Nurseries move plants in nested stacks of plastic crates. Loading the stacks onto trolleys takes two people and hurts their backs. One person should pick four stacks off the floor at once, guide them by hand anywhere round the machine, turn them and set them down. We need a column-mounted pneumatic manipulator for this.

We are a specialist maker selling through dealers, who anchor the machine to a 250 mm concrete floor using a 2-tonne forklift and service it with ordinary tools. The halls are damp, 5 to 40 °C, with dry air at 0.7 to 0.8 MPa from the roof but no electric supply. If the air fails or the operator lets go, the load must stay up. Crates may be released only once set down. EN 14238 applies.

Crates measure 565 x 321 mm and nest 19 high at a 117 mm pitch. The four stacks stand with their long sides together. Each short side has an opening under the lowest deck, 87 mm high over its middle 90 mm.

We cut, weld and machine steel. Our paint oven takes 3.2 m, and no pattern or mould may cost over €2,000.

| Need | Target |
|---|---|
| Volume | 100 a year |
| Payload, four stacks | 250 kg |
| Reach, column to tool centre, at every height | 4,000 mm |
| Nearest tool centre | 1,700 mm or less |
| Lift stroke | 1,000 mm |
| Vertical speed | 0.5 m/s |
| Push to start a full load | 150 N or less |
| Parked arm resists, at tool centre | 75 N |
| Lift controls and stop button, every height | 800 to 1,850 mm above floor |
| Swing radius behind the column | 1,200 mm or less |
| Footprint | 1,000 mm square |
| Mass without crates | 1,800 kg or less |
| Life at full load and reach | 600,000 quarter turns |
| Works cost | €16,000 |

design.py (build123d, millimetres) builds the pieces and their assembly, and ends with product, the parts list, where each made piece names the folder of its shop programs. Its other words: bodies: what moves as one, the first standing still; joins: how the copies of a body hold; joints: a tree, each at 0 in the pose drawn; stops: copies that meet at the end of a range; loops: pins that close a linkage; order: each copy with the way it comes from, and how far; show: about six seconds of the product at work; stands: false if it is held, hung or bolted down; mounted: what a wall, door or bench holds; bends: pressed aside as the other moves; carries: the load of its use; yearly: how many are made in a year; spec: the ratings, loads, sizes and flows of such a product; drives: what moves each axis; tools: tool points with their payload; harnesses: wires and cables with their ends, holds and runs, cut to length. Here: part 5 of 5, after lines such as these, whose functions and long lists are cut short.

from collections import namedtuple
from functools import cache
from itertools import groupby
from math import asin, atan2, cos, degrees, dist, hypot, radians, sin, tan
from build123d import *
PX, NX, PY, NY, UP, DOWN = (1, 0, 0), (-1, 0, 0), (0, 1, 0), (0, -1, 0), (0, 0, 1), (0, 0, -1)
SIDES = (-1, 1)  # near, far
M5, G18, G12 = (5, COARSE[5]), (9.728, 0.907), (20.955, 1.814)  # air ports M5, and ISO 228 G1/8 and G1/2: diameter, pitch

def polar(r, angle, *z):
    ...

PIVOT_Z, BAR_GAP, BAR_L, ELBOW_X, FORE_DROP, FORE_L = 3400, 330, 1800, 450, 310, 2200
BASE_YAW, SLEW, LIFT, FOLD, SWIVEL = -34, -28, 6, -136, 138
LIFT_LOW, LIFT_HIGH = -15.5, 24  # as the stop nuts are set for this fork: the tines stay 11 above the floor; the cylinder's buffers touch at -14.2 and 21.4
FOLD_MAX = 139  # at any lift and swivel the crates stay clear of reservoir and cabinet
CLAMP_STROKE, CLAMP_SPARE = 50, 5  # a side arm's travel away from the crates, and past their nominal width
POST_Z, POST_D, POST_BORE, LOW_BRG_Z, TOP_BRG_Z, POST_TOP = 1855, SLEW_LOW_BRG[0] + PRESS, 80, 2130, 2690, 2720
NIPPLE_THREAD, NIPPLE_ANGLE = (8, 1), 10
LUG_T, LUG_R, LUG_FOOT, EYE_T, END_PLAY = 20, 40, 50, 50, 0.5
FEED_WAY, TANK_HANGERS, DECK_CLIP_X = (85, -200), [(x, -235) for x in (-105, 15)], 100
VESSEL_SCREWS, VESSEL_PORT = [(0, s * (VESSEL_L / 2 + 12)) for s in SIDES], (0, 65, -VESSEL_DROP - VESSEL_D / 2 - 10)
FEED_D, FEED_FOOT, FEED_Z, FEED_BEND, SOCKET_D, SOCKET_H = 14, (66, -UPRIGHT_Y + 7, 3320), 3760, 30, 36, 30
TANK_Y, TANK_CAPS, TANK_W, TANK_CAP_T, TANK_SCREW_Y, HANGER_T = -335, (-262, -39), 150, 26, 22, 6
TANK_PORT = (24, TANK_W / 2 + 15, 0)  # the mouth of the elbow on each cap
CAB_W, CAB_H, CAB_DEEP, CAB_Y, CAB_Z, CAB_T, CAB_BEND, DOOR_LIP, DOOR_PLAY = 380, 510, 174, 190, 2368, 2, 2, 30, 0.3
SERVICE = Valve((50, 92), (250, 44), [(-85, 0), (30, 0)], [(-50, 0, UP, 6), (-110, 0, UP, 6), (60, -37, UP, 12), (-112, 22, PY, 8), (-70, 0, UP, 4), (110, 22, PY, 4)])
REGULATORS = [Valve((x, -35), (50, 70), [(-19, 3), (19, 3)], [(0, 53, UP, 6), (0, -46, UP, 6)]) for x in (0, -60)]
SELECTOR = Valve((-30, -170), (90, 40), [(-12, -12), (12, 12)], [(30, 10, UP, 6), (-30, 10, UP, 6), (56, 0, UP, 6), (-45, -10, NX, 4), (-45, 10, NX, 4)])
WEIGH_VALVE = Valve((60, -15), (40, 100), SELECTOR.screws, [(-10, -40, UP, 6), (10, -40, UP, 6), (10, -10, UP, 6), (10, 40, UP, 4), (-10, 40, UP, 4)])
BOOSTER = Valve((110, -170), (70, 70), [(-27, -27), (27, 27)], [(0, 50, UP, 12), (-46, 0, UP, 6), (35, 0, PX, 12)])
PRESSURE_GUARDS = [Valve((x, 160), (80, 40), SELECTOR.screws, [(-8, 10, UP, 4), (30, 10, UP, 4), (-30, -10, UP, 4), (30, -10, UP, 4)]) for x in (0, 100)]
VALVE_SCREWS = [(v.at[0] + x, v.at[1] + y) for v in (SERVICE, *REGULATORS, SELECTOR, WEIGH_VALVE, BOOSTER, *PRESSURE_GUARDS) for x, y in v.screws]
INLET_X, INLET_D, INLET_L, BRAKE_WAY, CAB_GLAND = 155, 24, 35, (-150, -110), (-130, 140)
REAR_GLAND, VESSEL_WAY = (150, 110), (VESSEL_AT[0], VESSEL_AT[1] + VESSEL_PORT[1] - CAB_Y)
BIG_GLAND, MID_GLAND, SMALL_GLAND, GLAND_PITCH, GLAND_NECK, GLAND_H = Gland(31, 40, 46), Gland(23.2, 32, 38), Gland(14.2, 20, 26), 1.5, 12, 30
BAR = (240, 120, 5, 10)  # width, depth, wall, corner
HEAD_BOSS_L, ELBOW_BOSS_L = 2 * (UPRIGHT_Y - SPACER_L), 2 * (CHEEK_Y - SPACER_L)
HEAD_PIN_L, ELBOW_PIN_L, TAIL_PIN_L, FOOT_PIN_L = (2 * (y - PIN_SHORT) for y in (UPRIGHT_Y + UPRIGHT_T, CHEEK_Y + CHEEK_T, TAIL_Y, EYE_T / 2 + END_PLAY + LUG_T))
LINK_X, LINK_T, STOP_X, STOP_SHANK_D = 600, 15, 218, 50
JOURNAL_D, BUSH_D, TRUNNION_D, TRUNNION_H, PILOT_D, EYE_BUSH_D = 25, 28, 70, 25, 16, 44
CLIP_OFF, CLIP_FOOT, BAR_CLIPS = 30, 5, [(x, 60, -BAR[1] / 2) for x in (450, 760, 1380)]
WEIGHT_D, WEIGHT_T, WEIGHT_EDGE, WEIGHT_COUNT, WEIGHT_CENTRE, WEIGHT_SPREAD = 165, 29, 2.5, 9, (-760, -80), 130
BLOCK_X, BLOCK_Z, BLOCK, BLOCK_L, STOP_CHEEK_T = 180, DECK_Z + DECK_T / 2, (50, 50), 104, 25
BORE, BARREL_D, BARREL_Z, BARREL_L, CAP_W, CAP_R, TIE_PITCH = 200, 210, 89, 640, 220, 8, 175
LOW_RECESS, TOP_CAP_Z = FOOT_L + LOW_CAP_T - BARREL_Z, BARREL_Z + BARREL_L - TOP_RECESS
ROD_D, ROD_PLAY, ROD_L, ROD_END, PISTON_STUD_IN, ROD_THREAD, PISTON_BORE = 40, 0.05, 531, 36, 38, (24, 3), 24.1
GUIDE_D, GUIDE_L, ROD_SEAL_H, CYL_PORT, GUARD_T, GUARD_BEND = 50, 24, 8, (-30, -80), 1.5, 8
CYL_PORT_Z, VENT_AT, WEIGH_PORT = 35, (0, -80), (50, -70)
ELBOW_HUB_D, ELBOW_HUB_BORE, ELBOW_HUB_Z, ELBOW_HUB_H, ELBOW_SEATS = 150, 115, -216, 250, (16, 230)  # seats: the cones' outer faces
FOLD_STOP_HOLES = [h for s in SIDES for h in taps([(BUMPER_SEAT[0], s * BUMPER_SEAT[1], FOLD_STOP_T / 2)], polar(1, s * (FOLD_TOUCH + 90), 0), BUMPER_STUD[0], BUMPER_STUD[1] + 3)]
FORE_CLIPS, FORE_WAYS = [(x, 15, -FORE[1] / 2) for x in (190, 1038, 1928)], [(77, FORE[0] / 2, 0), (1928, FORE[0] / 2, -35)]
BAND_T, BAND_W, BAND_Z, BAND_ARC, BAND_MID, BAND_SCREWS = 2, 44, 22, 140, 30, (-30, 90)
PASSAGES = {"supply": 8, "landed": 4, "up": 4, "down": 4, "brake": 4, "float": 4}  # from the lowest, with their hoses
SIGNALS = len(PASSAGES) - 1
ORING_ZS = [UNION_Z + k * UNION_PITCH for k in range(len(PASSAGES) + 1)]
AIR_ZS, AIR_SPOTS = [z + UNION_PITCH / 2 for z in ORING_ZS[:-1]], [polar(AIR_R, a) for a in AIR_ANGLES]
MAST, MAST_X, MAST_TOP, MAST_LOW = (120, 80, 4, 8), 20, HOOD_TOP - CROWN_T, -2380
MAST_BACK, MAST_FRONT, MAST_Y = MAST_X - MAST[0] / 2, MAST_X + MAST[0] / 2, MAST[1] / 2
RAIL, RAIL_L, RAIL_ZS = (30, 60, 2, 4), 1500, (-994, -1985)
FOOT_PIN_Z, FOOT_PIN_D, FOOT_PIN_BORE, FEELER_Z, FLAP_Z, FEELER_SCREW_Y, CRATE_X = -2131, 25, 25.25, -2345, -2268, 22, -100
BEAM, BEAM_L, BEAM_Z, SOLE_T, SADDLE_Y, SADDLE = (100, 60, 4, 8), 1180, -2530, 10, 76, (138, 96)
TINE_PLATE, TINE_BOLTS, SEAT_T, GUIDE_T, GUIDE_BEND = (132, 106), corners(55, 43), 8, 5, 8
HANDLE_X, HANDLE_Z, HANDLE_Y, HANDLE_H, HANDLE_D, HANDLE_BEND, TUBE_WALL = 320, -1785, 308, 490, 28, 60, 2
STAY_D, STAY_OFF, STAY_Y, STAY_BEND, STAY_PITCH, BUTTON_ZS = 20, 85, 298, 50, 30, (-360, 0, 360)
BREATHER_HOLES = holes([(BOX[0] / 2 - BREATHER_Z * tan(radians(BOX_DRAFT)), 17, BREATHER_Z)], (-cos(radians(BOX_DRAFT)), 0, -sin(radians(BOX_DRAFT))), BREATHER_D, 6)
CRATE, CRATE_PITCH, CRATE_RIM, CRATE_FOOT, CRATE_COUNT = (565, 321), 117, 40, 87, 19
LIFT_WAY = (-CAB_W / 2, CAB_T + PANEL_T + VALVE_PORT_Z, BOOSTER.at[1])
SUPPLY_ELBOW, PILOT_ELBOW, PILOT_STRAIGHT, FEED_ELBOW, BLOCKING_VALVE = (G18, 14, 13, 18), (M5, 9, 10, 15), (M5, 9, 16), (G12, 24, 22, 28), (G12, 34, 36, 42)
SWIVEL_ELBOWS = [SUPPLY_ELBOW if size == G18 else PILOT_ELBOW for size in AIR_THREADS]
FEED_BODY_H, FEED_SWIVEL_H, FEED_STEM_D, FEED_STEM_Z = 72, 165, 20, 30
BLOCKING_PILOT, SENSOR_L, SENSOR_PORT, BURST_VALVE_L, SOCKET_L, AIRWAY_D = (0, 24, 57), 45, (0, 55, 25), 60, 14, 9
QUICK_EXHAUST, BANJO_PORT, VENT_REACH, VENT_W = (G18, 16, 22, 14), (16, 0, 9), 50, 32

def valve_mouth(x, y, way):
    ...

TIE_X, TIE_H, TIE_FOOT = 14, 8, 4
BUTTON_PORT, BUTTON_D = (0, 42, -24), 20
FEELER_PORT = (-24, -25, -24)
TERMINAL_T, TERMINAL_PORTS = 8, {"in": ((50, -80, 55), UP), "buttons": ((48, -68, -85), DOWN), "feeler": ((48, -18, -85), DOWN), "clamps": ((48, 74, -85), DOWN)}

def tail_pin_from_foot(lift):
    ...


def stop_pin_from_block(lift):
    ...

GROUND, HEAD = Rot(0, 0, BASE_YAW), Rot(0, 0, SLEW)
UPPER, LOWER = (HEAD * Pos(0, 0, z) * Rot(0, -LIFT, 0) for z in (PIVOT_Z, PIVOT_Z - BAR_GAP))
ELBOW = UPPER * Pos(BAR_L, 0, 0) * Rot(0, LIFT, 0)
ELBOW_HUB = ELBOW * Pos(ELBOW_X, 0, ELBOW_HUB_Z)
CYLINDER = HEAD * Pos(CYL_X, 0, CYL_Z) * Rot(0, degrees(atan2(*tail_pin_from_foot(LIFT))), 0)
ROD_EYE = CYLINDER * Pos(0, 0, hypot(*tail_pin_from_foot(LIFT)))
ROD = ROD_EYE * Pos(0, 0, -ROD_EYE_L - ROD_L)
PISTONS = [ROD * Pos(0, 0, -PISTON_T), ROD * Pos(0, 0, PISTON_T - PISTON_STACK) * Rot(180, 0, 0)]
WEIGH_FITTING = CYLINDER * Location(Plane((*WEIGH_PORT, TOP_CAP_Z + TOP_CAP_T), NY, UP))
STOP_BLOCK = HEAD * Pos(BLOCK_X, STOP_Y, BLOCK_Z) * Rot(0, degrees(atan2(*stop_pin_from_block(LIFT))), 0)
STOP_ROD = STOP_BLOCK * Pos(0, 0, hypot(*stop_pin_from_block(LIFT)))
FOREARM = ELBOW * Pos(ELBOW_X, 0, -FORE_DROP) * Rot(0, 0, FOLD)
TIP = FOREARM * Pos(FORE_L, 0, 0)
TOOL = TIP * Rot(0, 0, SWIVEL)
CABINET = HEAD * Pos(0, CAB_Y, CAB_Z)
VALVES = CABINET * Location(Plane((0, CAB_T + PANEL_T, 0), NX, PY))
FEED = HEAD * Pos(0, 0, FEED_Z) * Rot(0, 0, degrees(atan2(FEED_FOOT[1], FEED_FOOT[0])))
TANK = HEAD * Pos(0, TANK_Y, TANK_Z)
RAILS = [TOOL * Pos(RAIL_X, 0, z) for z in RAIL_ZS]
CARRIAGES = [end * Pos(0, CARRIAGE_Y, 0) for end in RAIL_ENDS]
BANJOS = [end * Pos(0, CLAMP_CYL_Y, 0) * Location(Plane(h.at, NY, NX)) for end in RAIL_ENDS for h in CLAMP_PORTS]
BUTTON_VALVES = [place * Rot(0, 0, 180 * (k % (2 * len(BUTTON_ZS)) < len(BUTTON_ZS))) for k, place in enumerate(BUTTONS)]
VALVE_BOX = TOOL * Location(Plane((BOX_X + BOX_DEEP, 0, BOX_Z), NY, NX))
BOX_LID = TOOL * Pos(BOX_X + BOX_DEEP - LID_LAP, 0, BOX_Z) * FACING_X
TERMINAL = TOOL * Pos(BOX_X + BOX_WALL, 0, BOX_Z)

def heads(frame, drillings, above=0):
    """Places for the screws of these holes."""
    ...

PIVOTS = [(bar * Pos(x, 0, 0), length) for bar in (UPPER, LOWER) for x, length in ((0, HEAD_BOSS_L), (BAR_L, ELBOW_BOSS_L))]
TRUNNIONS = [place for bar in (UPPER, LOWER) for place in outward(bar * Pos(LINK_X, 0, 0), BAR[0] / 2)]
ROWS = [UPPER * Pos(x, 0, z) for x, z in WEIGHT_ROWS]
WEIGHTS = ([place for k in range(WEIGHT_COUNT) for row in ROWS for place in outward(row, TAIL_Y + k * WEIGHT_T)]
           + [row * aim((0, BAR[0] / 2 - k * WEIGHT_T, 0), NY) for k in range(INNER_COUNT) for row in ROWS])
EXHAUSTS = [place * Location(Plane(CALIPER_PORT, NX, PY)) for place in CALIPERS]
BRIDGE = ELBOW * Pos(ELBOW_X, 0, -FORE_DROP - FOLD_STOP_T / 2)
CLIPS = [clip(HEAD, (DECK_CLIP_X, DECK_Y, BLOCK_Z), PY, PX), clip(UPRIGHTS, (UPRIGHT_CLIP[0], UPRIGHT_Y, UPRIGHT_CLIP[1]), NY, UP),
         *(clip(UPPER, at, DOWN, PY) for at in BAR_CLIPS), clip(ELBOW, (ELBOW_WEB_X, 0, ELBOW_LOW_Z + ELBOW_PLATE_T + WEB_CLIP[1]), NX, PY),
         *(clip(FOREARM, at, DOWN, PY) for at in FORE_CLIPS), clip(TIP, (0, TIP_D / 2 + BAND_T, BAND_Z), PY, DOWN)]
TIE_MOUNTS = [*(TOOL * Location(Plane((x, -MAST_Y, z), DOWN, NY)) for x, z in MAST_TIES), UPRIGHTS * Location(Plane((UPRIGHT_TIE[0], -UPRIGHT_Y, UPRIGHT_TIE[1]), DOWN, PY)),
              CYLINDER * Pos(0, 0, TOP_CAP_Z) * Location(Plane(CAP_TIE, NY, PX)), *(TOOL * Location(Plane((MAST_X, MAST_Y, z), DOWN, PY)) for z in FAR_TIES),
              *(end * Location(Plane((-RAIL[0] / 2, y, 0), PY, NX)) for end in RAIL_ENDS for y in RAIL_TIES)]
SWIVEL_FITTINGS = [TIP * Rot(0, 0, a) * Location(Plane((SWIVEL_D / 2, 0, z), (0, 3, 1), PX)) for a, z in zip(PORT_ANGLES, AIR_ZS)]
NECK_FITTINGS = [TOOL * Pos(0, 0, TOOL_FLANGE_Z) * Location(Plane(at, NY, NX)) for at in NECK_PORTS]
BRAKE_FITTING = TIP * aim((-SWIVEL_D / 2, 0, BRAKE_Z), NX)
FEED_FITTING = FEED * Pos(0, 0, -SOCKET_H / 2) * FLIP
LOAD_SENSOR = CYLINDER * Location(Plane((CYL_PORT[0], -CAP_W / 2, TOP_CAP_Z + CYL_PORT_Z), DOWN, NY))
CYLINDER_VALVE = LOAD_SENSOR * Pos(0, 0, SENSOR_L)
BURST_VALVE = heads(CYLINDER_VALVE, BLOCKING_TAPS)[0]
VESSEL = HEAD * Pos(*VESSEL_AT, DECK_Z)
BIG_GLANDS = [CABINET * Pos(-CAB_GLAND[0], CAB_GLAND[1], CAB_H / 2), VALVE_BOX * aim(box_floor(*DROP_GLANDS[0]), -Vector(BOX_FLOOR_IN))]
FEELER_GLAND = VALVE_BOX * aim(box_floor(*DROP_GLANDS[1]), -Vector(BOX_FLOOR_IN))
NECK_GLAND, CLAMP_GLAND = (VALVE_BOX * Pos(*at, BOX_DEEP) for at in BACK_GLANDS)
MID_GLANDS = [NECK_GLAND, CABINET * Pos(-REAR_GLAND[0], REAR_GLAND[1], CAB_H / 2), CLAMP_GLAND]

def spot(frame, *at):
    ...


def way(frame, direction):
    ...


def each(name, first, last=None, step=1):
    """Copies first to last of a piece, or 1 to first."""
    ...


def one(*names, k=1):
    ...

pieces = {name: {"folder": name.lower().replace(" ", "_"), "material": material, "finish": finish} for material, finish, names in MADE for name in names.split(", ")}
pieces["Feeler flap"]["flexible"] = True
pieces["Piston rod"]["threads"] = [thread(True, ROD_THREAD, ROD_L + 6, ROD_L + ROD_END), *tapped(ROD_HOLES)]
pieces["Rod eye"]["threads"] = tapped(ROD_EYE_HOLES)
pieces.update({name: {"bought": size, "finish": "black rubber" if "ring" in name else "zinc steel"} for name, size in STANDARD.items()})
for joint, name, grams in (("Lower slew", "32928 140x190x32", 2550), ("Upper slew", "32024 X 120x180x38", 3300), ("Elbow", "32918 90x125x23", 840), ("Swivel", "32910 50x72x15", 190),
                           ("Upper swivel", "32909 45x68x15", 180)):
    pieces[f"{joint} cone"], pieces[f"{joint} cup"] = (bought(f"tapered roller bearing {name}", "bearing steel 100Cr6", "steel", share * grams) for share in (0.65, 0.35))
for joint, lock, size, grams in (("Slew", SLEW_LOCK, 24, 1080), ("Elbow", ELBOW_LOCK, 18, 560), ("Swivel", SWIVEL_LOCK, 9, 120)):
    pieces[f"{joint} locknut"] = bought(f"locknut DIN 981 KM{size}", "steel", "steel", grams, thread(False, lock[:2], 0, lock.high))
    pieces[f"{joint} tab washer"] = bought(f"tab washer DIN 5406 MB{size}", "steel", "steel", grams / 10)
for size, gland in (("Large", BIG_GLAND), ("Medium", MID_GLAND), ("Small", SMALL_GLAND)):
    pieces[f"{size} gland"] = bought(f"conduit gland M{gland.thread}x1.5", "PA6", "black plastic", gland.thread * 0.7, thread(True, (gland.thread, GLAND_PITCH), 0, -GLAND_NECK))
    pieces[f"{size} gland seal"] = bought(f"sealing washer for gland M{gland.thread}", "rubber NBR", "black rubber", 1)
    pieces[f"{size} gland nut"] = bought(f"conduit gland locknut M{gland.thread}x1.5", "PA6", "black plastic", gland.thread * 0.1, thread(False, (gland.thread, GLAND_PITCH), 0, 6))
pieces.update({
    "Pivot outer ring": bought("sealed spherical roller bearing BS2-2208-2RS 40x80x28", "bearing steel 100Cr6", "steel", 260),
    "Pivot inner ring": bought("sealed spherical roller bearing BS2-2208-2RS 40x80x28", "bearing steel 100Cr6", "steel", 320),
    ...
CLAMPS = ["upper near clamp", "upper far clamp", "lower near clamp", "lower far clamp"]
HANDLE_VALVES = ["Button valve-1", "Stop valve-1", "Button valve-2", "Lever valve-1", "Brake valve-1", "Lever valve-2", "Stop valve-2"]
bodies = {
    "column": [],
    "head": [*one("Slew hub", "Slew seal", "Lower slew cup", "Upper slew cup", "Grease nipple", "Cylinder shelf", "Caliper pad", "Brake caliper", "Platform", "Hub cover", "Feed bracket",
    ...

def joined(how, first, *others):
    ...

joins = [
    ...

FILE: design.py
    *joined("weld", "Reach tube-1", "Reach foot-1"), *joined("weld", "Reach tube-2", "Post foot-1"), *joined("weld", "Handle loop-1", "Handle loop-2"),
    *(j for k in (1, 2) for j in (
        *joined("weld", f"Upright-{k}", f"Upright gusset-{k}"), *joined("weld", f"Upright cover-{k}", f"Cover rim-{k}", *each("Cover stud", 4 * k - 3, 4 * k)),
        *joined("weld", f"Tail plate-{k}", "Head boss-1", f"Tail ear-{k}"), *joined("weld", f"Elbow deck-{k}", "Elbow hub-1", "Elbow web-1", *each("Elbow cheek", 2)),
        *joined("weld", f"Elbow cheek-{k}", "Elbow web-1", "Elbow stop-1"), *joined("weld", f"Nose cheek-{k}", "Tip plate-1", "Tip boss-1", "Nose top-1", "Nose chin-1"),
        *joined("weld", f"Hood side-{k}", "Mast-1", "Hood crown-1", "Hood front-1"), *joined("weld", f"Foot cheek-{k}", "Mast-1", "Foot sole-1", "Foot pin-1", f"Foot rib-{k}"),
        *joined("weld", "Fork beam-1", f"Beam saddle-{k}", f"Beam cap-{k}"), *joined("weld", "Foot sole-1", f"Foot rib-{k}"), *joined("weld", f"Back guide-{k}", f"Guide brace-{k}"),
        *joined("weld", f"Handle loop-{k}", f"Button stay-{k}", *each("Handle tab", 2)),
        *joined("weld", f"Head tube-{k}", *each("Centring ring", 4 * k - 3, 4 * k - 2)), *joined("weld", f"Elbow tube-{k}", *each("Centring ring", 4 * k - 1, 4 * k)),
        *joined("press", "Elbow hub-1", f"Elbow cup-{k}", f"Elbow seal-{k}"),
        *joined("press", f"Link plate-{k}", f"Link bush-{k}", f"Link bush-{k + 2}"), *joined("press", f"Rail-{k}", *each("Tube plug", 2 * k + 3, 2 * k + 4)),
        *joined("press", f"Head boss-{k}", *each("Pivot outer ring", 4 * k - 3, 4 * k - 2)), *joined("press", f"Elbow boss-{k}", *each("Pivot outer ring", 4 * k - 1, 4 * k)))),
    *(j for k in (1, 2, 3, 4) for j in (
        *joined("weld", f"Tine-{k}", f"Tine seat-{k}", f"Tine cap-{k}"), *joined("weld", f"Side arm-{k}", f"Arm plate-{k}", f"Arm rib-{k}"), *joined("weld", f"Arm rib-{k}", f"Arm plate-{k}"),
        *joined("press", f"Tine-{k}", f"Tube plug-{k}"), *joined("rests", f"Crate stack-{k}", f"Tine-{k}"))),
    *joined("press", "Slew hub-1", "Lower slew cup-1", "Upper slew cup-1", "Slew seal-1"), *joined("press", "Slew post-1", "Lower slew cone-1"),
    *joined("press", "Heel block-1", "Elbow spindle-1"), *joined("press", "Swivel housing-1", "Swivel cup-1", "Upper swivel cup-1", "Swivel seal-1", *each("Union O-ring", len(ORING_ZS))),
    *joined("press", "Stop block-1", "Stop bush-1"), *joined("press", "Cabinet roof-1", "Tube grommet-4"), *joined("press", "Valve box-1", "Box breather-1"),
    *joined("press", "Cylinder barrel-1", "Barrel O-ring-1"), *joined("press", "Piston-1", "Piston seal-1"), *joined("press", "Piston-2", "Piston seal-2"),
    *joined("press", "Bottom cap-1", "Lift buffer-1"), *joined("press", "Top cap-1", "Lift buffer-2"), *joined("press", "Neck flange-1", "Tool dowel-1"),
    *([valve, bezel, "press"] for valve, bezel in zip(HANDLE_VALVES[:1] + HANDLE_VALVES[2:], each("Button bezel", 5))),
    *joined("press", "Top cap-1", "Rod guide-1", "Rod seal-1"), *joined("press", "Cylinder foot-1", "Eye bush-1"), *joined("press", "Rod eye-1", "Eye bush-2"),
    *joined("press", "Rod eye-2", "Stop eye bush-1"), *joined("snap", "Column-1", "Column plug-1"), *joined("press", "Stop valve-1", "Stop mushroom-1"), *joined("press", "Stop valve-2", "Stop mushroom-2"),
    *joined("press", "Cabinet shell-1", "Hose grommet-1", "Tube grommet-1", *each("Door nut", 4)), *joined("press", "Forearm-1", *each("Tube grommet", 2, 3)),
    *joined("glue", "Valve box-1", *each("Screw boss", 6), *each("Lid pad", 2)), *joined("glue", "Box lid-1", *each("Screw boss", 7, 10)),
]

ACROSS = way(HEAD, NY)


def hinge(name, on, moves, frame, axis=ACROSS, **more):
    return {"name": name, "type": "hinge", "on": on, "moves": moves, "at": spot(frame, 0, 0, 0), "axis": list(axis), **more}


def slide(name, on, moves, frame, axis, travel):
    return {"name": name, "type": "slide", "on": on, "moves": moves, "at": spot(frame, 0, 0, 0), "axis": way(frame, axis), "range": travel}


def travel_at(lift, reach=tail_pin_from_foot):
    """How far the piston, or the stop rod, has run when the bars stand at this angle."""
    return round(hypot(*reach(lift)) - hypot(*reach(LIFT)), 2)


def stroke(reach):
    return sorted(travel_at(angle, reach) for angle in (LIFT_LOW, LIFT_HIGH))


LIFT_RANGE, FOLD_RANGE = [LIFT_LOW - LIFT, LIFT_HIGH - LIFT], [-FOLD_MAX - FOLD, FOLD_MAX - FOLD]
LINK_PINS = [place * Pos(0, 0, TRUNNION_H + END_PLAY + LINK_T / 2) for place in TRUNNIONS]
# The operator pushes the three upright axes. Slew and elbow have parking brakes of 390 and 270 N m, drawn released; the swivel has none.
joints = [
    hinge("slew", "column", "head", Pos(0, 0, (LOW_BRG_Z + TOP_BRG_Z) / 2), UP),
    hinge("feed swivel", "head", "feed stem", FEED * Pos(0, 0, FEED_BODY_H), UP),
    hinge("lift", "head", "upper bar", UPPER, range=LIFT_RANGE),
    hinge("lower pivot", "head", "lower bar", LOWER),
    hinge("level", "upper bar", "elbow housing", ELBOW),
    hinge("near link pin", "upper bar", "near link", LINK_PINS[0]),
    hinge("far link pin", "upper bar", "far link", LINK_PINS[1]),
    hinge("cylinder tilt", "head", "cylinder", CYLINDER),
    slide("piston stroke", "cylinder", "piston", ROD, UP, stroke(tail_pin_from_foot)),
    hinge("block tilt", "head", "stop block", STOP_BLOCK),
    slide("stop travel", "stop block", "stop rod", STOP_BLOCK, UP, stroke(stop_pin_from_block)),
    hinge("elbow", "elbow housing", "forearm", ELBOW_HUB * Pos(0, 0, ELBOW_HUB_H / 2), UP, range=FOLD_RANGE),
    hinge("swivel", "forearm", "tool", TIP * Pos(0, 0, AIR_ZS[2]), UP),
    *(slide(name, "tool", name, place, PY, [0, CLAMP_STROKE]) for name, place in zip(CLAMPS, CARRIAGES)),
]
loops = [{"between": pair, "at": spot(frame, 0, 0, 0), "axis": ACROSS} for pair, frame in (
    (["elbow housing", "lower bar"], PIVOTS[3][0]), (["near link", "lower bar"], LINK_PINS[2]), (["far link", "lower bar"], LINK_PINS[3]),
    (["piston", "upper bar"], ROD_EYE), (["stop rod", "lower bar"], STOP_ROD))]
stops = [
    *({"joint": "lift", "at": at, "between": [f"Stop nut-{k}", "Stop block-1"]} for k, at in enumerate(LIFT_RANGE, 1)),
    *({"joint": "elbow", "at": at, "between": ["Forearm-1", "Elbow stop-1"]} for at in FOLD_RANGE),
    *({"joint": name, "at": 0, "between": [f"Side arm-{k + 1}", f"Crate stack-{1 + 3 * (k % 2)}"]} for k, name in enumerate(CLAMPS)),
    *({"joint": name, "at": CLAMP_STROKE, "between": [f"Drive sleeve-{k + 1}", f"Rail-{k // 2 + 1}"]} for k, name in enumerate(CLAMPS)),
]
bends = [*([buffer, "Brake caliper-2"] for buffer in each("Elbow buffer", 2)), *([bumper, "Forearm-1"] for bumper in each("Fold bumper", 2))]


# ---------------------------------------------------------------- order of assembly
def put(frame, direction, travel, *steps):
    """One step for each copy or list of copies, all from the same side."""
    return [{"put": step if isinstance(step, list) else [step], "from": way(frame, direction), "travel": travel} for step in steps]


def both(frame, travel, *names, k=1):
    """Copy k of each piece from the near side, and the next from the far side."""
    return [step for name in names for n, side in enumerate((NY, PY)) for step in put(frame, side, travel, f"{name}-{k + n}")]


def group(name, first, *steps):
    return {"group": name, "steps": [{"put": [first]}, *steps]}


def distance_tubes(k):
    return [group(f"{name} {k}".lower(), f"{name}-{k}", *both(HEAD, 50, "Centring ring", k=first)) for name, first in (("Head tube", 4 * k - 3), ("Elbow tube", 4 * k - 1))]


def pivot_bearings(k):
    return [*put(HEAD, NY, HEAD_BOSS_L, f"@head tube {k}", f"@elbow tube {k}"),
            *(step for n in range(4 * k - 3, 4 * k + 1) for step in put(HEAD, NY if n % 2 else PY, 40, one("Pivot outer ring", "Pivot inner ring", k=n)))]


def pinned(name, length, washer):
    return [*put(HEAD, NY, length + 60, name), *both(HEAD, 30, "Pin washer", "Pin screw", k=washer)]


def clipped(*numbers):
    return [step for k in numbers for step in put(CLIPS[k - 1], UP, 25, *one("Conduit clip", "Clip screw", k=k))]


def gland_fitted(place, size, k=1):
    return [*put(place, UP, 30, f"{size} gland seal-{k}", f"{size} gland-{k}"), *put(place, DOWN, 20, f"{size} gland nut-{k}")]


OUTER_WEIGHTS = 2 * len(ROWS) * WEIGHT_COUNT
order = [
    {"put": ["Base plate-1"]}, *put(GROUND, UP, 100, "Column-1", each("Strut", 4), "Flange-1", each("Anchor stud", 4), each("Anchor washer", 4), each("Anchor nut", 4)),
    *put(GROUND, PX, 30, "Column plug-1"),
    group("post", "Slew post-1", *put(GROUND, DOWN, 300, "Neck-1", "Flange-2"), *put(GROUND, UP, 800, "Slew disc-1"), *put(GROUND, UP, 30, each("Slew disc screw", 6))),
    *put(GROUND, UP, 110, "@post", *each("Flange bolt", 12)), *put(GROUND, DOWN, 40, *each("Flange washer", 12), *each("Flange nut", 12)),
    group("head", "Slew hub-1", *put(HEAD, DOWN, 60, "Cylinder shelf-1"), *put(HEAD, NY, 30, "Caliper pad-1"), *put(HEAD, PY, 60, each("Cabinet bracket", 2)),
          *put(HEAD, UP, 60, each("Cylinder lug", 2), "Platform-1", each("Upright", 2), each("Upright gusset", 2)), *put(HEAD, PX, 60, each("Stop cheek", 2), "Feed bracket-1"),
          *put(HEAD, UP, 40, "Feed socket-1"), *put(HEAD, NX, 40, "Head web-1")),
    *put(HEAD, UP, 560, "Slew seal-1", one("Lower slew cone", "Lower slew cup"), "@head"),
    *put(HEAD, UP, 200, one("Upper slew cone", "Upper slew cup"), "Slew tab washer-1", "Slew locknut-1"), *put(HEAD, (5, 0, 1), 260, "Hub cover-1"), *put(HEAD, UP, 30, each("Hub cover screw", 4)),
    *put(HEAD, polar(1, NIPPLE_ANGLE, 0), 20, "Grease nipple-1"), *put(HEAD, NY, 100, "Brake caliper-1", each("Caliper screw", 2)), *put(EXHAUSTS[0], UP, 20, "Quick exhaust-1"), *clipped(1, 2),
    *put(HEAD, PY, 25, *one("Tie mount", "Tie screw", k=6)),

    *distance_tubes(1), *distance_tubes(2),
    group("lower bar", "Lower bar-1", *put(LOWER, NX, 80, "Head boss-2"), *put(LOWER, PX, 80, "Elbow boss-2"), *both(LOWER, 20, "Link trunnion", k=3),
          *put(LOWER, NY, BAR[0] + 20, "Stop trunnion-1"), *pivot_bearings(2)),
    group("upper bar", "Upper bar-1", *put(UPPER, NX, 80, "Head boss-1"), *put(UPPER, PX, 80, "Elbow boss-1"), *both(UPPER, 120, "Link trunnion", "Tail plate", "Tail ear"),
          *put(UPPER, DOWN, 30, "Tail strap-1"), *put(UPPER, UP, 190, each("Strap bolt", 2)), *put(UPPER, DOWN, 30, each("Strap nut", 2)), *pivot_bearings(1), *clipped(3, 4, 5)),
    *put(HEAD, PX, 250, "@lower bar"), *put(HEAD, NX, 150, each("Pivot spacer", 5, 6)), *pinned("Head pin-2", HEAD_PIN_L, 3),
    *put(UPPER, NX, BAR_L + 200, "@upper bar"), *put(HEAD, NX, 150, each("Pivot spacer", 2)), *pinned("Head pin-1", HEAD_PIN_L, 1),
    group("elbow disc", "Elbow disc-1", *put(ELBOW, UP, 30, each("Elbow buffer", 2))),
    group("elbow housing", "Elbow hub-1", *put(ELBOW, DOWN, 80, "Elbow deck-1"), *put(ELBOW, UP, 40, "Elbow web-1", "Elbow deck-2"), *both(ELBOW, 30, "Elbow cheek"), *put(ELBOW, DOWN, 90, "Elbow stop-1"),
          *(step for k, place in enumerate(heads(BRIDGE, FOLD_STOP_HOLES), 1) for step in put(place, UP, 30, f"Fold bumper-{k}")),
          *put(ELBOW, DOWN, 60, one("Elbow cone", "Elbow cup"), "Elbow seal-1", "@elbow disc", each("Elbow disc screw", 6)), *clipped(6)),
    *put(ELBOW, PX, 200, "@elbow housing"), *put(ELBOW, NX, 100, each("Pivot spacer", 3, 4), each("Pivot spacer", 7, 8)),
    *pinned("Elbow pin-1", ELBOW_PIN_L, 5), *pinned("Elbow pin-2", ELBOW_PIN_L, 7),
    *(step for k, side in ((1, NY), (2, PY)) for step in (
        group(f"link {k}", f"Link plate-{k}", *put(HEAD, side, 30, each("Link bush", k, k + 2, 2))),
        *put(HEAD, side, 40, f"@link {k}", each("Link washer", k, k + 2, 2), each("Link screw", k, k + 2, 2)),
        group(f"cover {k}", f"Upright cover-{k}", *put(HEAD, -Vector(side), 50, each("Cover stud", 4 * k - 3, 4 * k), f"Cover rim-{k}")),
        *put(HEAD, side, 50, f"@cover {k}"), *put(HEAD, -Vector(side), 45, each("Cover screw", 4 * k - 3, 4 * k)))),
    group("stop eye", "Rod eye-2", *put(HEAD, NY, 60, "Stop eye bush-1")),
    group("stop block", "Stop block-1", *put(STOP_ROD, UP, 60, "Stop bush-1")),
    group("stop rod", "Stop rod-1", *put(STOP_ROD, UP, 230, "Stop nut-1", "Stop nut-3", "Jam nut-1"), *put(STOP_ROD, DOWN, 380, "@stop block", "Stop nut-2", "Stop nut-4")),
    *put(HEAD, NY, 60, "@stop eye", "Pin washer-13", "Pin screw-13"), {"put": ["@stop rod"], "path": [list(Vector(way(STOP_ROD, out)) * 60) for out in (DOWN, PX)]},
    *both(HEAD, 70, "Block screw"),

    *(group(f"piston {k}", f"Piston-{k}", *put(place, UP, 30, f"Piston seal-{k}"), *put(place, DOWN, 30, f"Piston band-{k}")) for k, place in enumerate(PISTONS, 1)),
    group("piston", "Piston rod-1", *put(ROD, DOWN, 320, "Piston stud-1", "Piston O-ring-1", "@piston 1", "Piston spacer-1", "@piston 2", "Piston washer-1", "Piston nut-1")),
    group("top cap", "Top cap-1", *put(CYLINDER, DOWN, 60, "Rod seal-1", "Rod guide-1", "Lift buffer-2"), *put(CYLINDER, UP, 20, "Throttle elbow-1")),
    group("rod eye", "Rod eye-1", *put(HEAD, NY, 60, "Eye bush-2")),
    group("cylinder", "Bottom cap-1", *put(CYLINDER, DOWN, 30, "Cylinder foot-1"), *put(HEAD, NY, 60, "Eye bush-1"), *put(CYLINDER, UP, 20, "Lift buffer-1"),
          *put(CYLINDER, UP, 760, "Cylinder barrel-1", "Barrel O-ring-1", "@piston", "@top cap", each("Tie rod", 4), each("Tie nut", 5, 8), "@rod eye"), *put(CYLINDER, DOWN, 30, each("Tie nut", 4)),
          *put(HEAD, NY, 130, "Cylinder guard-1", each("Guard screw", 4)), *put(HEAD, PY, 130, "Cylinder guard-2", each("Guard screw", 5, 8)),
          *put(CYLINDER, DOWN, 30, "Overspeed valve-1"), *put(CYLINDER, UP, 30, "Vent silencer-1"),
          *put(CYLINDER, NY, 30, "Load sensor-1", "Blocking valve-1"), *put(CYLINDER, DOWN, 30, "Hose burst valve-1"), *put(CYLINDER, PX, 25, *one("Tie mount", "Tie screw", k=7))),
    *put(HEAD, NX, 500, "@cylinder"), *pinned("Cylinder pin-1", FOOT_PIN_L, 11), *put(HEAD, UP, 250, each("Tail spacer", 2)), *pinned("Tail pin-1", TAIL_PIN_L, 9),
    *(step for row in (3, 1) for step in put(
        UPPER, (-1, 0, 1), 400, *(each("Weight", k, k + 1) for k in range(OUTER_WEIGHTS + row, len(WEIGHTS), len(ROWS))), each("Weight washer", row + 8, row + 9),
        each("Inner nut", row, row + 1), each("Inner nut", row + 4, row + 5))),
    *put(HEAD, PY, 620, each("Long stud", 4)),
    *(step for k, side in ((1, NY), (2, PY)) for step in put(HEAD, side, 330, *(each("Weight", n + k, n + 8, 2) for n in range(0, OUTER_WEIGHTS, 8)), each("Weight washer", k, 8, 2), each("Weight nut", k, 8, 2))),

    group("reservoir", "Reservoir-1", *put(HEAD, UP, 30, "Reservoir hanger-1", each("Hanger screw", 4))), *put(HEAD, DOWN, 30, "@reservoir", each("Hanger screw", 5, 6)),
    *put(HEAD, UP, 30, one("Feed swivel", "Feed stem")), *put(HEAD, DOWN, 30, "Feed elbow-1", "Pilot vessel-1", each("Vessel screw", 2)),
    group("cabinet", "Cabinet shell-1", *put(HEAD, UP, 20, "Cabinet roof-1"), *put(HEAD, DOWN, 20, "Cabinet floor-1"), *put(HEAD, PX, 10, each("Door nut", 2)),
          *put(HEAD, NX, 15, each("Door nut", 3, 4), "Hose grommet-1"), *put(HEAD, NY, 15, "Tube grommet-1"), *put(HEAD, UP, 15, "Tube grommet-4"),
          *gland_fitted(BIG_GLANDS[0], "Large"), *gland_fitted(MID_GLANDS[1], "Medium", 2)),
    group("panel", "Valve panel-1", *put(HEAD, PY, 60, [*one("Service unit", "Selector valve", "Weigh valve", "Booster"), *each("Regulator", 2), *each("Pressure guard", 2)], each("Valve screw", len(VALVE_SCREWS)))),
    *put(HEAD, PY, 220, "@cabinet", "@panel", each("Cabinet screw", 4)),

    group("swivel", "Swivel housing-1", *put(TIP, UP, 100, each("Union O-ring", len(ORING_ZS))), *put(TIP, DOWN, 150, one("Swivel cone", "Swivel cup"), "Swivel seal-1", "Tool spindle-1"),
          *put(TIP, UP, 40, one("Upper swivel cone", "Upper swivel cup"), "Swivel tab washer-1", "Swivel locknut-1"),
          *(step for place, name in zip(SWIVEL_FITTINGS, ["Elbow fitting-1", *each("Pilot fitting", SIGNALS)]) for step in put(place, UP, 20, name)), *put(TIP, NX, 20, "Straight fitting-1")),
    group("forearm", "Forearm-1", *put(TIP, NX, 20, "Heel block-1"), *put(TIP, PX, 20, "Tip plate-1", "Nose top-1", "Nose chin-1", "Tip boss-1"),
          *both(TIP, 30, "Nose cheek"), *put(TIP, DOWN, 450, "Elbow spindle-1"), *put(TIP, UP, 330, "Elbow spacer-1"),
          *put(TIP, polar(1, BAND_MID, 0), 60, "Tip band-1"), *put(TIP, polar(1, BAND_SCREWS[0], 0), 20, "Band screw-1"),
          *put(TIP, PY, 15, each("Tube grommet", 2, 3)), *clipped(7, 8, 9, 10)),
    *put(TIP, DOWN, 300, "@forearm"), *put(TIP, UP, 90, one("Elbow cone", "Elbow cup", k=2), "Seal ring-1", "Elbow seal-2", "Elbow tab washer-1", "Elbow locknut-1"),
    *put(TIP, NX, 100, "Brake caliper-2", each("Caliper screw", 3, 4)), *put(EXHAUSTS[1], UP, 20, "Quick exhaust-2"), *put(TIP, DOWN, 50, "@swivel"), *put(TIP, UP, 100, "Tip cover-1", each("Swivel screw", 6)),

    *(group(f"tine {k}", f"Tine-{k}", *put(TOOL, UP, 20, f"Tine seat-{k}"), *put(TOOL, NX, 20, f"Tine cap-{k}"), *put(TOOL, PX, 20, f"Tube plug-{k}")) for k in (1, 2, 3, 4)),
    *(group(f"guide {k}", f"Back guide-{k}", *put(TOOL, PX, 40, f"Guide brace-{k}")) for k in (1, 2)),
    *(group(f"side arm {k}", f"Arm plate-{k}", *put(TOOL, NX, 20, f"Side arm-{k}"), *put(place, PY, 30, f"Arm rib-{k}")) for k, place in enumerate(CARRIAGES, 1)),
    *({"group": f"clamp cylinder {k}", "steps": [{"put": one("Clamp cylinder", "Clamp rod", k=k)}]} for k in (1, 2, 3, 4)),
    group("upper reach", "Reach foot-1", *put(TOOL, PX, 20, "Reach tube-1")), group("lower reach", "Post foot-1", *put(TOOL, NX, 20, "Reach tube-2")),
    group("handle post", "Handle post-1", *put(TOOL, DOWN, 35, "Post spacer-1"), *put(TOOL, UP, 35, "Post spacer-2")),
    group("handle", "Handle loop-1", *put(TOOL, PY, 20, "Handle loop-2"), *put(TOOL, NX, 40, each("Button stay", 2), each("Handle tab", 2)),
          *put(TOOL, PX, 70, "@handle post", each("Tab bolt", 2)), *put(TOOL, NX, 30, each("Clamp nut", 21, 22), "@lower reach"),
          *put(TOOL, PX, 80, "Post clamp-3", each("Post bolt", 4)), *put(TOOL, NX, 80, each("Clamp nut", 17, 20), each("Button block", 7), HANDLE_VALVES),
          *put(TOOL, NY, 40, each("Button screw", 6) + each("Button screw", 13, 14)), *put(TOOL, PY, 40, each("Button screw", 7, 12)), *put(TOOL, PX, 50, each("Stop mushroom", 2), each("Button bezel", 5))),
    group("box", "Valve box-1", *put(VALVE_BOX, DOWN, 50, each("Screw boss", 6)), *put(VALVE_BOX, NX, 10, each("Lid pad", 2)), *put(heads(VALVE_BOX, BREATHER_HOLES)[0], UP, 15, "Box breather-1")),
    group("lid", "Box lid-1", *put(BOX_LID, DOWN, 40, each("Screw boss", 7, 10))),
    group("neck", "Tool neck-1", *put(TOOL, UP, 40, "Neck flange-1", "Tool dowel-1")),
    group("tool", "Fork beam-1", *put(TOOL, UP, 20, "Foot sole-1", "Foot web-1"), *both(TOOL, 540, "Beam saddle", "Beam cap"), *put(TOOL, UP, 20, "Mast-1", "Hood crown-1"),
          *put(TOOL, PX, 20, "Hood floor-1"), *both(TOOL, 15, "Hood side", "Foot cheek"), *put(TOOL, UP, 20, "@neck"), *put(TOOL, NY, 110, "Foot pin-1"), *put(TOOL, PX, 90, each("Foot rib", 2), "Hood front-1"),
          *put(TOOL, UP, 40, each("Port O-ring", len(PASSAGES))), *put(TOOL, NX, 20, "Elbow fitting-2", *each("Pilot fitting", SIGNALS + 1, 2 * SIGNALS)),
          *put(TOOL, NY, 25, each("Tie mount", 5), each("Tie screw", 5)), *put(TOOL, PY, 25, each("Tie mount", 8, 10), each("Tie screw", 8, 10)),
          *put(TOOL, DOWN, 20, *(f"@tine {k}" for k in (1, 2, 3, 4))), *put(TOOL, UP, 90, "@guide 1", "@guide 2", each("Tine clamp", 2), each("Tine bolt", 16)),
          *put(TOOL, NX, 30, "Feeler valve-1", each("Feeler screw", 2), "Feeler flap-1", each("Flap screw", 2), each("Rail", 2), each("Mast clamp", 2), "Mast clamp-5"),
          *put(TOOL, PX, 190, each("Mast clamp", 3, 4), each("Rail bolt", 8), "@upper reach", each("Reach bolt", 4)), *put(TOOL, NX, 25, each("Clamp nut", 12)),
          *(step for k, place in enumerate(CARRIAGES, 1) for step in put(place, PY, 300, f"@clamp cylinder {k}", f"Tube plug-{k + 4}")),
          *put(TOOL, NX, 30, each("Slide pad", 4), *(f"@side arm {k}" for k in (1, 2, 3, 4))),
          *put(TOOL, PX, 60, each("Clamp cylinder screw", 8), each("Slide pad", 5, 8), each("Drive sleeve", 4), each("Drive plate", 4), each("Carriage bolt", 16), each("Drive screw", 4)),
          *put(TOOL, NX, 25, each("Banjo fitting", len(BANJOS)), each("Tie mount", 11, len(TIE_MOUNTS)), each("Tie screw", 11, len(TIE_MOUNTS))),
          *put(TOOL, PX, 200, "@handle"), *put(TOOL, DOWN, 20, "Post clamp-1"), *put(TOOL, UP, 120, "Post clamp-2", each("Lap bolt", 4)), *put(TOOL, DOWN, 25, each("Clamp nut", 13, 16)),
          *put(TOOL, PX, 150, each("Box washer", 4), "@box"), *gland_fitted(BIG_GLANDS[1], "Large", 2), *gland_fitted(FEELER_GLAND, "Small"), *gland_fitted(NECK_GLAND, "Medium"), *gland_fitted(CLAMP_GLAND, "Medium", 3),
          *put(TOOL, PX, 150, "Valve terminal-1", each("Box screw", 4))),
    *put(TOOL, DOWN, 30, "@tool"), {"put": each("Tool screw", 4), "path": [list(Vector(way(TOOL, out)) * far) for out, far in ((DOWN, 30), (NX, 150))]},
    *put(HEAD, PY, 50, "Cabinet door-1"), *put(HEAD, NX, 20, each("Door screw", 2)), *put(HEAD, PX, 20, each("Door screw", 3, 4)),
    *put(TOOL, PX, 40, "@lid"), *put(TOOL, NY, 20, each("Lid hinge", 2), each("Lid screw", 3, 10)), *put(TOOL, PY, 20, each("Lid screw", 2)),
    *put(TOOL, NX, 700, *each("Crate stack", 4)),
]


# ---------------------------------------------------------------- air lines
def port(copy, frame, at, out):
    return {"on": copy, "by": "fitting", "at": spot(frame, *at), "out": way(frame, out)}


def panel_ports(copy, valve, *names):
    return {name: port(copy, VALVES * Pos(*valve.at), valve_mouth(x, y, out), out) for name, (x, y, out, _) in zip(names, valve.ports)}


def elbow_port(copy, frame, size):
    return port(copy, frame, (size[3], 2 * (size[0] == G12), size[2]), PX)


def hold(frame, at, along, **by):
    return {**by, "at": spot(frame, *at), "along": way(frame, along)}


def in_gland(copy, frame):
    return hold(frame, (0, 0, GLAND_H / 2), UP, by=copy)


def on_mount(k, d):
    return hold(TIE_MOUNTS[k - 1], (TIE_X, 0, TIE_H + d / 2), PX, tie=f"Tie mount-{k}")


def led(frame, *points):
    return [spot(frame, *at) for at in points]


def conduit(bore, *via):
    return {"via": list(via), "cover": f"conduit {bore}"}


def sleeved(*via):
    return {"via": list(via), "cover": "sleeve"}


HOSE_BORES = {4: 2.5, 6: 4, 8: 6, 12: 9, 14: 10}


def hoses(*lines, colour="black"):
    return [{"kind": f"{colour} PU hose {d}x{HOSE_BORES[d]}", "d": d, "from": start, "to": end} for d, start, end in lines]


def union_ports(places, k):
    """The six elbows on the swivel housing (1) or the tool's neck (2)."""
    fittings = [f"Elbow fitting-{k}", *each("Pilot fitting", SIGNALS * (k - 1) + 1, SIGNALS * k)]
    return {name: elbow_port(*fitting) for name, *fitting in zip(PASSAGES, fittings, places, SWIVEL_ELBOWS)}


STAY_TIE_X = HANDLE_X - STAY_OFF - 16

# The machine has no electrics. Its one supply is shop air, 0.7 to 0.8 MPa, about 100 l a cycle
#   Supply: site line, from its lockable shut-off and dump valve at the wall > feed swivel > reservoir with check valve > service unit > regulators, booster, first guard, load sensor and "supply" passage
#   Rest: with no hand on a control the blocking valve is shut and the arm stands on the cylinder's own air. Cylinder > throttle elbow > weigh line > open weigh valve > pilot vessel and pilot of the booster,
#     so the vessel takes the pressure that the load itself makes: 0.25 MPa empty, 0.35 with 80 kg, 0.56 with 250. The no-load regulator (0.24 MPa) makes up leaks through the selector's check valve
#   Levers: either lever valve > "up" or "down" passage > selector, which joins the weigh line to the load regulator (0.6 MPa, the overload limit) or to the no-load regulator.
#     They move air, at 0.1 m/s of the fork at most, and set no force: the fork stops when the lever is let go. With the feeler pressed, "up" needs the clamps shut
#   Float: either button valve, held, and no lever for 2 s > "float" passage > shuts the weigh valve, then opens the first guard (0.6 MPa) > second guard (booster's pilot over 0.2 MPa) > blocking valve.
#     Booster > hose burst valve > blocking valve > load sensor > rod side then keep the weighed pressure, and the load is moved by hand. Letting go blocks the cylinder and weighs afresh
#   Brakes: brake valve > "brake" passage > a quick exhaust on each caliper, which it releases; levers, float and clamps work with the brakes set
#   Stop: two latching stop valves, joined in series in the terminal, feed all other valves on the handle. Either, or a lost supply, shuts selector and blocking valve and sets both brakes; the clamps stay shut, and its reset starts nothing
#   Burst: without the lift hose the port passes 1200 l/min or more, and the hose burst valve shuts at 850 (lowering at 0.5 m/s empty, 0.28 with 250 kg). A lost pilot hose shuts the second guard.
#     Through an open weigh line the throttle elbow lets the arm sink at 0.06 m/s
#   Lost load: with the clamps shut a freed feeler ends "float". Over 0.5 m/s upward the overspeed valve shuts the vent, and the air under the pistons brakes the arm ahead of the buffer
#   Clamps: a button valve and a lever together, with both hands: "up" shuts them; "down" opens them only with "landed", which the load sensor gives under 0.27 MPa, with the crates set down
harnesses = [
    {"name": "Site line",
     "ends": {"swivel": port("Feed stem-1", FEED, (2, 0, SOCKET_H / 2 + FEED_SWIVEL_H), UP), "roof": {"by": "open", "body": "feed stem", "at": spot(FEED, 0, 0, 600), "out": list(DOWN)}},
     "runs": [["swivel", 421, "roof"]], "cables": hoses((14, "swivel", "roof"), colour="white")},
    {"name": "Feed",
     "ends": {"elbow": elbow_port("Feed elbow-1", FEED_FITTING, FEED_ELBOW), "tank": port("Reservoir-1", TANK, Vector(TANK_CAPS[1], 0) + TANK_PORT, PX)},
     "holds": {"bracket": hold(HEAD, (FEED_FOOT[0] + FEED_D, FEED_FOOT[1], 3570), DOWN, tie="Feed bracket-1"), "upright": on_mount(6, 12)},
     "runs": [["elbow", 292, *led(HEAD, (55, -160, 3690)), "bracket", 412, *led(HEAD, (86, -210, 3350)), "upright", 635, *led(HEAD, (*FEED_WAY, BLOCK_Z), (62, -225, 2640)), "tank"]],
     "cables": hoses((12, "elbow", "tank"))},
    {"name": "Main",
     "ends": {"tank": port("Reservoir-1", TANK, Vector(TANK_CAPS[0], 0) + TANK_PORT, PX), "inlet": port("Service unit-1", VALVES, (INLET_X, SERVICE.at[1], -INLET_L), DOWN)},
     "runs": [["tank", 495, *led(HEAD, (-168, -170, 2600), (-160, 0, 2510)), "inlet"]], "cables": hoses((12, "tank", "inlet"))},
]
PANEL_ENDS = {
    **panel_ports("Service unit-1", SERVICE, "to empty", "to loaded", "to booster", "to tool", "to guard", "to sensor"),
    **panel_ports("Regulator-1", REGULATORS[0], "empty in", "empty out"), **panel_ports("Regulator-2", REGULATORS[1], "loaded in", "loaded out"),
    **panel_ports("Selector valve-1", SELECTOR, "empty", "loaded", "chosen", "lower", "raise"), **panel_ports("Booster-1", BOOSTER, "booster in", "pilot", "booster out"),
    **panel_ports("Weigh valve-1", WEIGH_VALVE, "weigh in", "weighed", "weigh line", "store", "weigh pilot"),
    **panel_ports("Pressure guard-1", PRESSURE_GUARDS[0], "first in", "first out", "float in", "float on"),
    **panel_ports("Pressure guard-2", PRESSURE_GUARDS[1], "second in", "to blocking", "store in", "store on"),
}
ARCH = 1.6  # a panel hose's length over the distance of its ports
harnesses += [{"name": f"Panel {b}", "after": "Valve screw-1", "ends": {end: PANEL_ENDS[end] for end in (a, b)},
               "runs": [[a, round(ARCH * dist(PANEL_ENDS[a]["at"], PANEL_ENDS[b]["at"])), b]], "cables": hoses((d, a, b))}
              for d, a, b in ((6, "to empty", "empty in"), (6, "to loaded", "loaded in"), (6, "empty out", "empty"), (6, "loaded out", "loaded"), (6, "chosen", "weigh in"), (6, "weighed", "pilot"),
                              (12, "to booster", "booster in"), (4, "to guard", "first in"), (4, "first out", "second in"), (4, "float on", "weigh pilot"), (4, "store", "store in"))]
harnesses += [
    {"name": "Lift", "after": "Cabinet screw-1",
     "ends": {"booster": {**PANEL_ENDS["booster out"], "after": "Valve screw-1"}, "cylinder": port("Hose burst valve-1", BURST_VALVE, (2, 0, BURST_VALVE_L), UP)},
     "runs": [["booster", 1070, spot(CABINET, *LIFT_WAY), *led(HEAD, (-330, 205, 2215), (-465, 80, 2300), (-490, -80, 2430), (-420, -185, 2640)), "cylinder"]], "cables": hoses((12, "booster", "cylinder"))},
    {"name": "Pilot vessel", "after": "Cabinet screw-1", "ends": {"store on": PANEL_ENDS["store on"], "vessel": port("Pilot vessel-1", VESSEL, VESSEL_PORT, DOWN)},
     "runs": [["store on", 375, *led(VALVES, (112, 168, 92), (108, 215, 62)), spot(CABINET, *VESSEL_WAY, CAB_H / 2 - 10), "vessel"]], "cables": hoses((4, "store on", "vessel"))},
    {"name": "Arm", "after": "Swivel screw-1",
     "ends": {**{name: PANEL_ENDS[name] for name in ("to tool", "raise", "lower", "float in", "to sensor", "to blocking", "weigh line")}, **union_ports(SWIVEL_FITTINGS, 1),
              "sensor": port("Load sensor-1", LOAD_SENSOR, SENSOR_PORT, PY), "blocking": port("Blocking valve-1", CYLINDER_VALVE, BLOCKING_PILOT, PY),
              "throttle": elbow_port("Throttle elbow-1", WEIGH_FITTING, SUPPLY_ELBOW), "caliper": elbow_port("Quick exhaust-1", EXHAUSTS[0], QUICK_EXHAUST)},
     "holds": {"gland": in_gland("Large gland-1", BIG_GLANDS[0]), "tip": hold(TIP, (42, 86, -10), (0.9, -0.4, -0.1)),
               "rear gland": in_gland("Medium gland-2", MID_GLANDS[1]), "cap": on_mount(7, MID_GLAND.bore), "valves": hold(CYLINDER, (122, -115, TOP_CAP_Z + CYL_PORT_Z), (-0.3, -1, 0)),
               **{f"c{k}": hold(place, (0, CLIP_OFF, CLIP_OFF), PX, by=f"Conduit clip-{k}") for k, place in enumerate(CLIPS, 1)}},
     "runs": [["to tool", 205, *led(VALVES, (-95, 185, 75)), "gland"], ["float in", 200, "gland"],
              ["caliper", 850, *led(HEAD, (125, -70, 2185), (150, 80, 2250)), *led(VALVES, (*BRAKE_WAY, -10), (-158, -60, 45), (-160, 110, 90)), "gland"],
              ["raise", 500, *led(VALVES, (-130, -125, 70), (-125, 100, 125)), "gland"], ["lower", 525, *led(VALVES, (-145, -135, 75), (-140, 100, 125)), "gland"],
              ["gland", 400, *led(VALVES, (-80, 190, 130), (95, 190, 115)), "rear gland"], ["to sensor", 175, "rear gland"], ["to blocking", 130, "rear gland"],
              ["weigh line", 370, *led(VALVES, (78, 30, 135), (110, 130, 135)), "rear gland"],
              conduit(17, "rear gland", 580, *led(HEAD, (-165, 280, 2770), (-235, 160, 2925)), "cap", 82, "valves"), ["valves", 105, "sensor"], ["valves", 180, "blocking"], ["valves", 165, *led(CYLINDER, (82, -155, TOP_CAP_Z + 55)), "throttle"],
              conduit(23, "gland", 82, "c1", 845, *led(HEAD, (70, 330, 2920), (-90, 325, 3020), (-180, 265, 3140), (-140, 203, 3265)), "c2", 597, *led(UPPER, (170, 110, -150)),
                      "c3", 311, "c4", 622, "c5", 768, *led(ELBOW, (0, 70, -135), (150, 42, -135)), "c6", 1085, *led(ELBOW, (250, 26, 105), (345, 14, 160), (435, 2, 115), (ELBOW_X, 0, 30)),
                      *led(FOREARM, (0, 0, -40), (62, 24, -130)), "c7", 849, "c8", 891, "c9", 295, *led(TIP, (-140, 80, -58)), "c10", 44, "tip"),
              *(["tip", length, name] for name, length in zip(PASSAGES, (140, 85, 100, 65, 85, 51)))],
     "cables": hoses(*zip(PASSAGES.values(), ("to tool", "sensor", "raise", "lower", "caliper", "float in"), PASSAGES),
                     (4, "to sensor", "sensor"), (4, "to blocking", "blocking"), (6, "weigh line", "throttle"))},
    {"name": "Elbow brake", "after": "Swivel screw-1",
     "ends": {"swivel": port("Straight fitting-1", BRAKE_FITTING, (0, 0, PILOT_STRAIGHT[2]), UP), "caliper": elbow_port("Quick exhaust-2", EXHAUSTS[1], QUICK_EXHAUST)},
     "runs": [["swivel", 2440, *led(FOREARM, (2106, 24, -48), (2094, 56, -46), (2066, 70, -24), (1975, 90, -24), FORE_WAYS[1], (1895, 15, -40), (1700, 0, -48), (300, 0, -45), (95, 15, -5), FORE_WAYS[0], (40, 92, 0), (-50, 72, 0)), "caliper"]],
     "cables": hoses((4, "swivel", "caliper"))},
    {"name": "Neck", "after": "Box screw-1",
     "ends": {"terminal": port("Valve terminal-1", TERMINAL, *TERMINAL_PORTS["in"]), **union_ports(NECK_FITTINGS, 2)},
     "holds": {"gland": in_gland("Medium gland-1", NECK_GLAND), "loop": hold(TOOL, (-22, -88, -203), (1, -0.5, -0.1))},
     "runs": [*([name, length, "loop"] for name, length in zip(PASSAGES, (84, 75, 95, 75, 100, 95))), conduit(17, "loop", 142, "gland"), ["gland", 135, "terminal"]],
     "cables": hoses(*((d, name, "terminal") for name, d in PASSAGES.items()))},
    {"name": "Buttons", "after": "Box screw-1",
     "ends": {"terminal": port("Valve terminal-1", TERMINAL, *TERMINAL_PORTS["buttons"]), **{f"b{k}": {**port(HANDLE_VALVES[k - 1], place, BUTTON_PORT, PY), "after": "Button valve-1"} for k, place in enumerate(BUTTON_VALVES, 1)}},
     "holds": {"gland": in_gland("Large gland-2", BIG_GLANDS[1]), "m1": on_mount(1, BIG_GLAND.bore), "m2": on_mount(2, BIG_GLAND.bore),
               "post": hold(TOOL, (289, 0, -1530), UP, tie="Handle post-1"), "fork": hold(TOOL, (286, 0, -1430), UP),
               **{name: place for k, s in enumerate(SIDES, 1) for name, place in (
                   (f"top{k}", hold(TOOL, (STAY_TIE_X - 8, s * 235, -1312), (-0.2, s, -0.5))), (f"high{k}", hold(TOOL, (STAY_TIE_X - 1, s * STAY_Y, -1620), DOWN, tie=f"Button stay-{k}")),
                   (f"mid{k}", hold(TOOL, (STAY_TIE_X, s * STAY_Y, -1830), DOWN, tie=f"Button stay-{k}")),
                   (f"low{k}", hold(TOOL, (STAY_TIE_X, s * STAY_Y, -2030), DOWN, tie=f"Button stay-{k}")))}},
     "runs": [["terminal", 127, "gland"],
              conduit(23, "gland", 600, *led(TOOL, (140, -80, -685), (25, -84, -775), (20, -84, -880), (62, -76, -1000)), "m1", 321, "m2", 545,
                      *led(TOOL, (88, -66, -1580), (175, -45, -1685), (270, -10, -1630)), "post", 101, "fork"),
              *(run for k, s in enumerate(SIDES, 1) for run in (
                  sleeved("fork", 321, *led(TOOL, (268, s * 50, -1335), (236, s * 150, -1302)), f"top{k}", 335, *led(TOOL, (STAY_TIE_X - 8, s * 296, -1400)), f"high{k}", 211, f"mid{k}", 201, f"low{k}"),
                  [f"top{k}", 87, f"b{3 * k}"], [f"high{k}", 134, f"b{3 * k - 1}"], [f"low{k}", 90, f"b{3 * k - 2}"])), ["mid1", 134, "b7"]],
     "cables": hoses(*((4, "terminal", f"b{k + 1}") for k, valve in enumerate(HANDLE_VALVES) for _ in range(3 if "Lever" in valve else 2)))},
    {"name": "Feeler", "after": "Box screw-1",
     "ends": {"terminal": port("Valve terminal-1", TERMINAL, *TERMINAL_PORTS["feeler"]), "feeler": port("Feeler valve-1", TOOL * Pos(MAST_BACK, 0, FEELER_Z), FEELER_PORT, NY)},
     "holds": {"gland": in_gland("Small gland-1", FEELER_GLAND), "foot": hold(TOOL, (-25, -66, -2352), (-1, 0, -0.6)), **{f"m{k}": on_mount(k, SMALL_GLAND.bore) for k in (3, 4, 5)}},
     "runs": [["terminal", 129, "gland"],
              conduit(10, "gland", 648, *led(TOOL, (170, -48, -675), (110, -61, -718), (15, -60, -790), (12, -60, -890), (36, -60, -1000)), "m3", 441, "m4", 313, *led(TOOL, (66, -60, -1745)), "m5", 505,
                      *led(TOOL, (66, -60, -1990), (62, -62, -2210)), "foot"), ["foot", 65, "feeler"]],
     "cables": hoses(*[(4, "terminal", "feeler")] * 2)},
    {"name": "Clamps", "after": "Box screw-1",
     "ends": {"terminal": port("Valve terminal-1", TERMINAL, *TERMINAL_PORTS["clamps"]),
              **{f"port{k}": port(f"Banjo fitting-{k}", place, BANJO_PORT, PX) for k, place in enumerate(BANJOS, 1)}},
     "holds": {"gland": in_gland("Medium gland-3", CLAMP_GLAND), **{name: hold(TOOL, (MAST_X - 10, 64, z + 150), DOWN) for name, z in zip(("upper", "lower"), RAIL_ZS)},
               **{f"m{k}": on_mount(k, MID_GLAND.bore if k < 11 else 8) for k in range(8, len(TIE_MOUNTS) + 1)}},
     "runs": [["terminal", 105, "gland"], conduit(17, "gland", 400, *led(TOOL, (25, 72, -590)), "upper", 252, "m8", 291, "m9", 291, "m10", 164, "lower"),
              *(sleeved(level, length, *led(rail, *lead), f"m{first + 2 * k}", 221, f"m{first + 2 * k + 1}") for level, rail, first in zip(("upper", "lower"), RAILS, (11, 15))
                for k, (length, *lead) in enumerate(((440, (0, 76, 62), (-30, 64, 12), (-30, 0, 0)), (250, (5, 95, 60), (-27, 135, 14))))),
              *([f"m{12 + k - k % 2}", 75, f"port{k + 1}"] for k in range(len(BANJOS)))],
     "cables": hoses(*((4, "terminal", f"port{k + 1}") for k in range(len(BANJOS))))},
]

SUPPLY, SUPPLY_MAX = 0.7, 0.8  # MPa
LIFT_AREA, CLAMP_AREA = 3.1416 * (BORE ** 2 - ROD_D ** 2) / 4, 3.1416 * (25 ** 2 - 8 ** 2) / 4
LOAD_POINT = spot(TOOL, CRATE_X - CRATE[0] / 2, 0, BEAM_Z - BEAM[1] / 2 - SEAT_T)
product = {
    "name": "Column-mounted pneumatic manipulator with crate-stack fork",
    "yearly": 100,
    "pieces": pieces, "bodies": bodies, "joins": joins, "joints": joints, "loops": loops, "stops": stops, "bends": bends, "order": order, "harnesses": harnesses,
    "drives": [
        # 21 kN on the tail's lever give the lift axis 10 kN m, and 133 mm/s move the tool at 0.5 m/s.
        # The cylinder only pulls, and the arm's weight brings it back; its brake is the blocking valve, which shuts the air in
        {"joint": "piston stroke", "by": ["Cylinder barrel-1", "Piston-1"], "rated": round(SUPPLY * LIFT_AREA, -2), "peak": round(SUPPLY_MAX * LIFT_AREA, -2), "speed": 133, "brake": True},
        *({"joint": name, "by": one("Clamp cylinder", "Clamp rod", k=k), "rated": round(SUPPLY * CLAMP_AREA), "peak": round(SUPPLY_MAX * CLAMP_AREA), "speed": 50} for k, name in enumerate(CLAMPS, 1)),
    ],
    "tools": [{"on": "Fork beam-1", "at": LOAD_POINT, "payload_kg": 250}],  # at the full reach of 4450 from the column to the tool's axis
    "carries": [{"on": each("Tine", 4), "newtons": 2450}],
    "stands": False, "mounted": ["Base plate-1", *each("Anchor stud", 4)],
    "spec": {"grams": 1670000, "loads": [{"in": "Cylinder barrel-1", "bar": 10 * SUPPLY_MAX}],
             "flows": [{"of": "air", "bar": 10 * SUPPLY, "in": spot(BURST_VALVE, 0, 0, BURST_VALVE_L - 4), "out": spot(CYLINDER, *CYL_PORT, TOP_CAP_Z), "bore": 7}]},
    "show": [
        {"move": {"piston stroke": travel_at(20)}, "seconds": 1},
        {"move": {"slew": 50, "feed swivel": -50, "elbow": 80, "swivel": -100}, "seconds": 2},
        {"move": {"piston stroke": travel_at(-13.5)}, "seconds": 3},
        {"move": {name: CLAMP_STROKE for name in CLAMPS}, "seconds": 1},
        {"move": {name: 0 for name in CLAMPS}, "seconds": 1},
        {"move": {"piston stroke": 0, "slew": 0, "feed swivel": 0, "elbow": 0, "swivel": 0}, "seconds": 2},
    ],
}
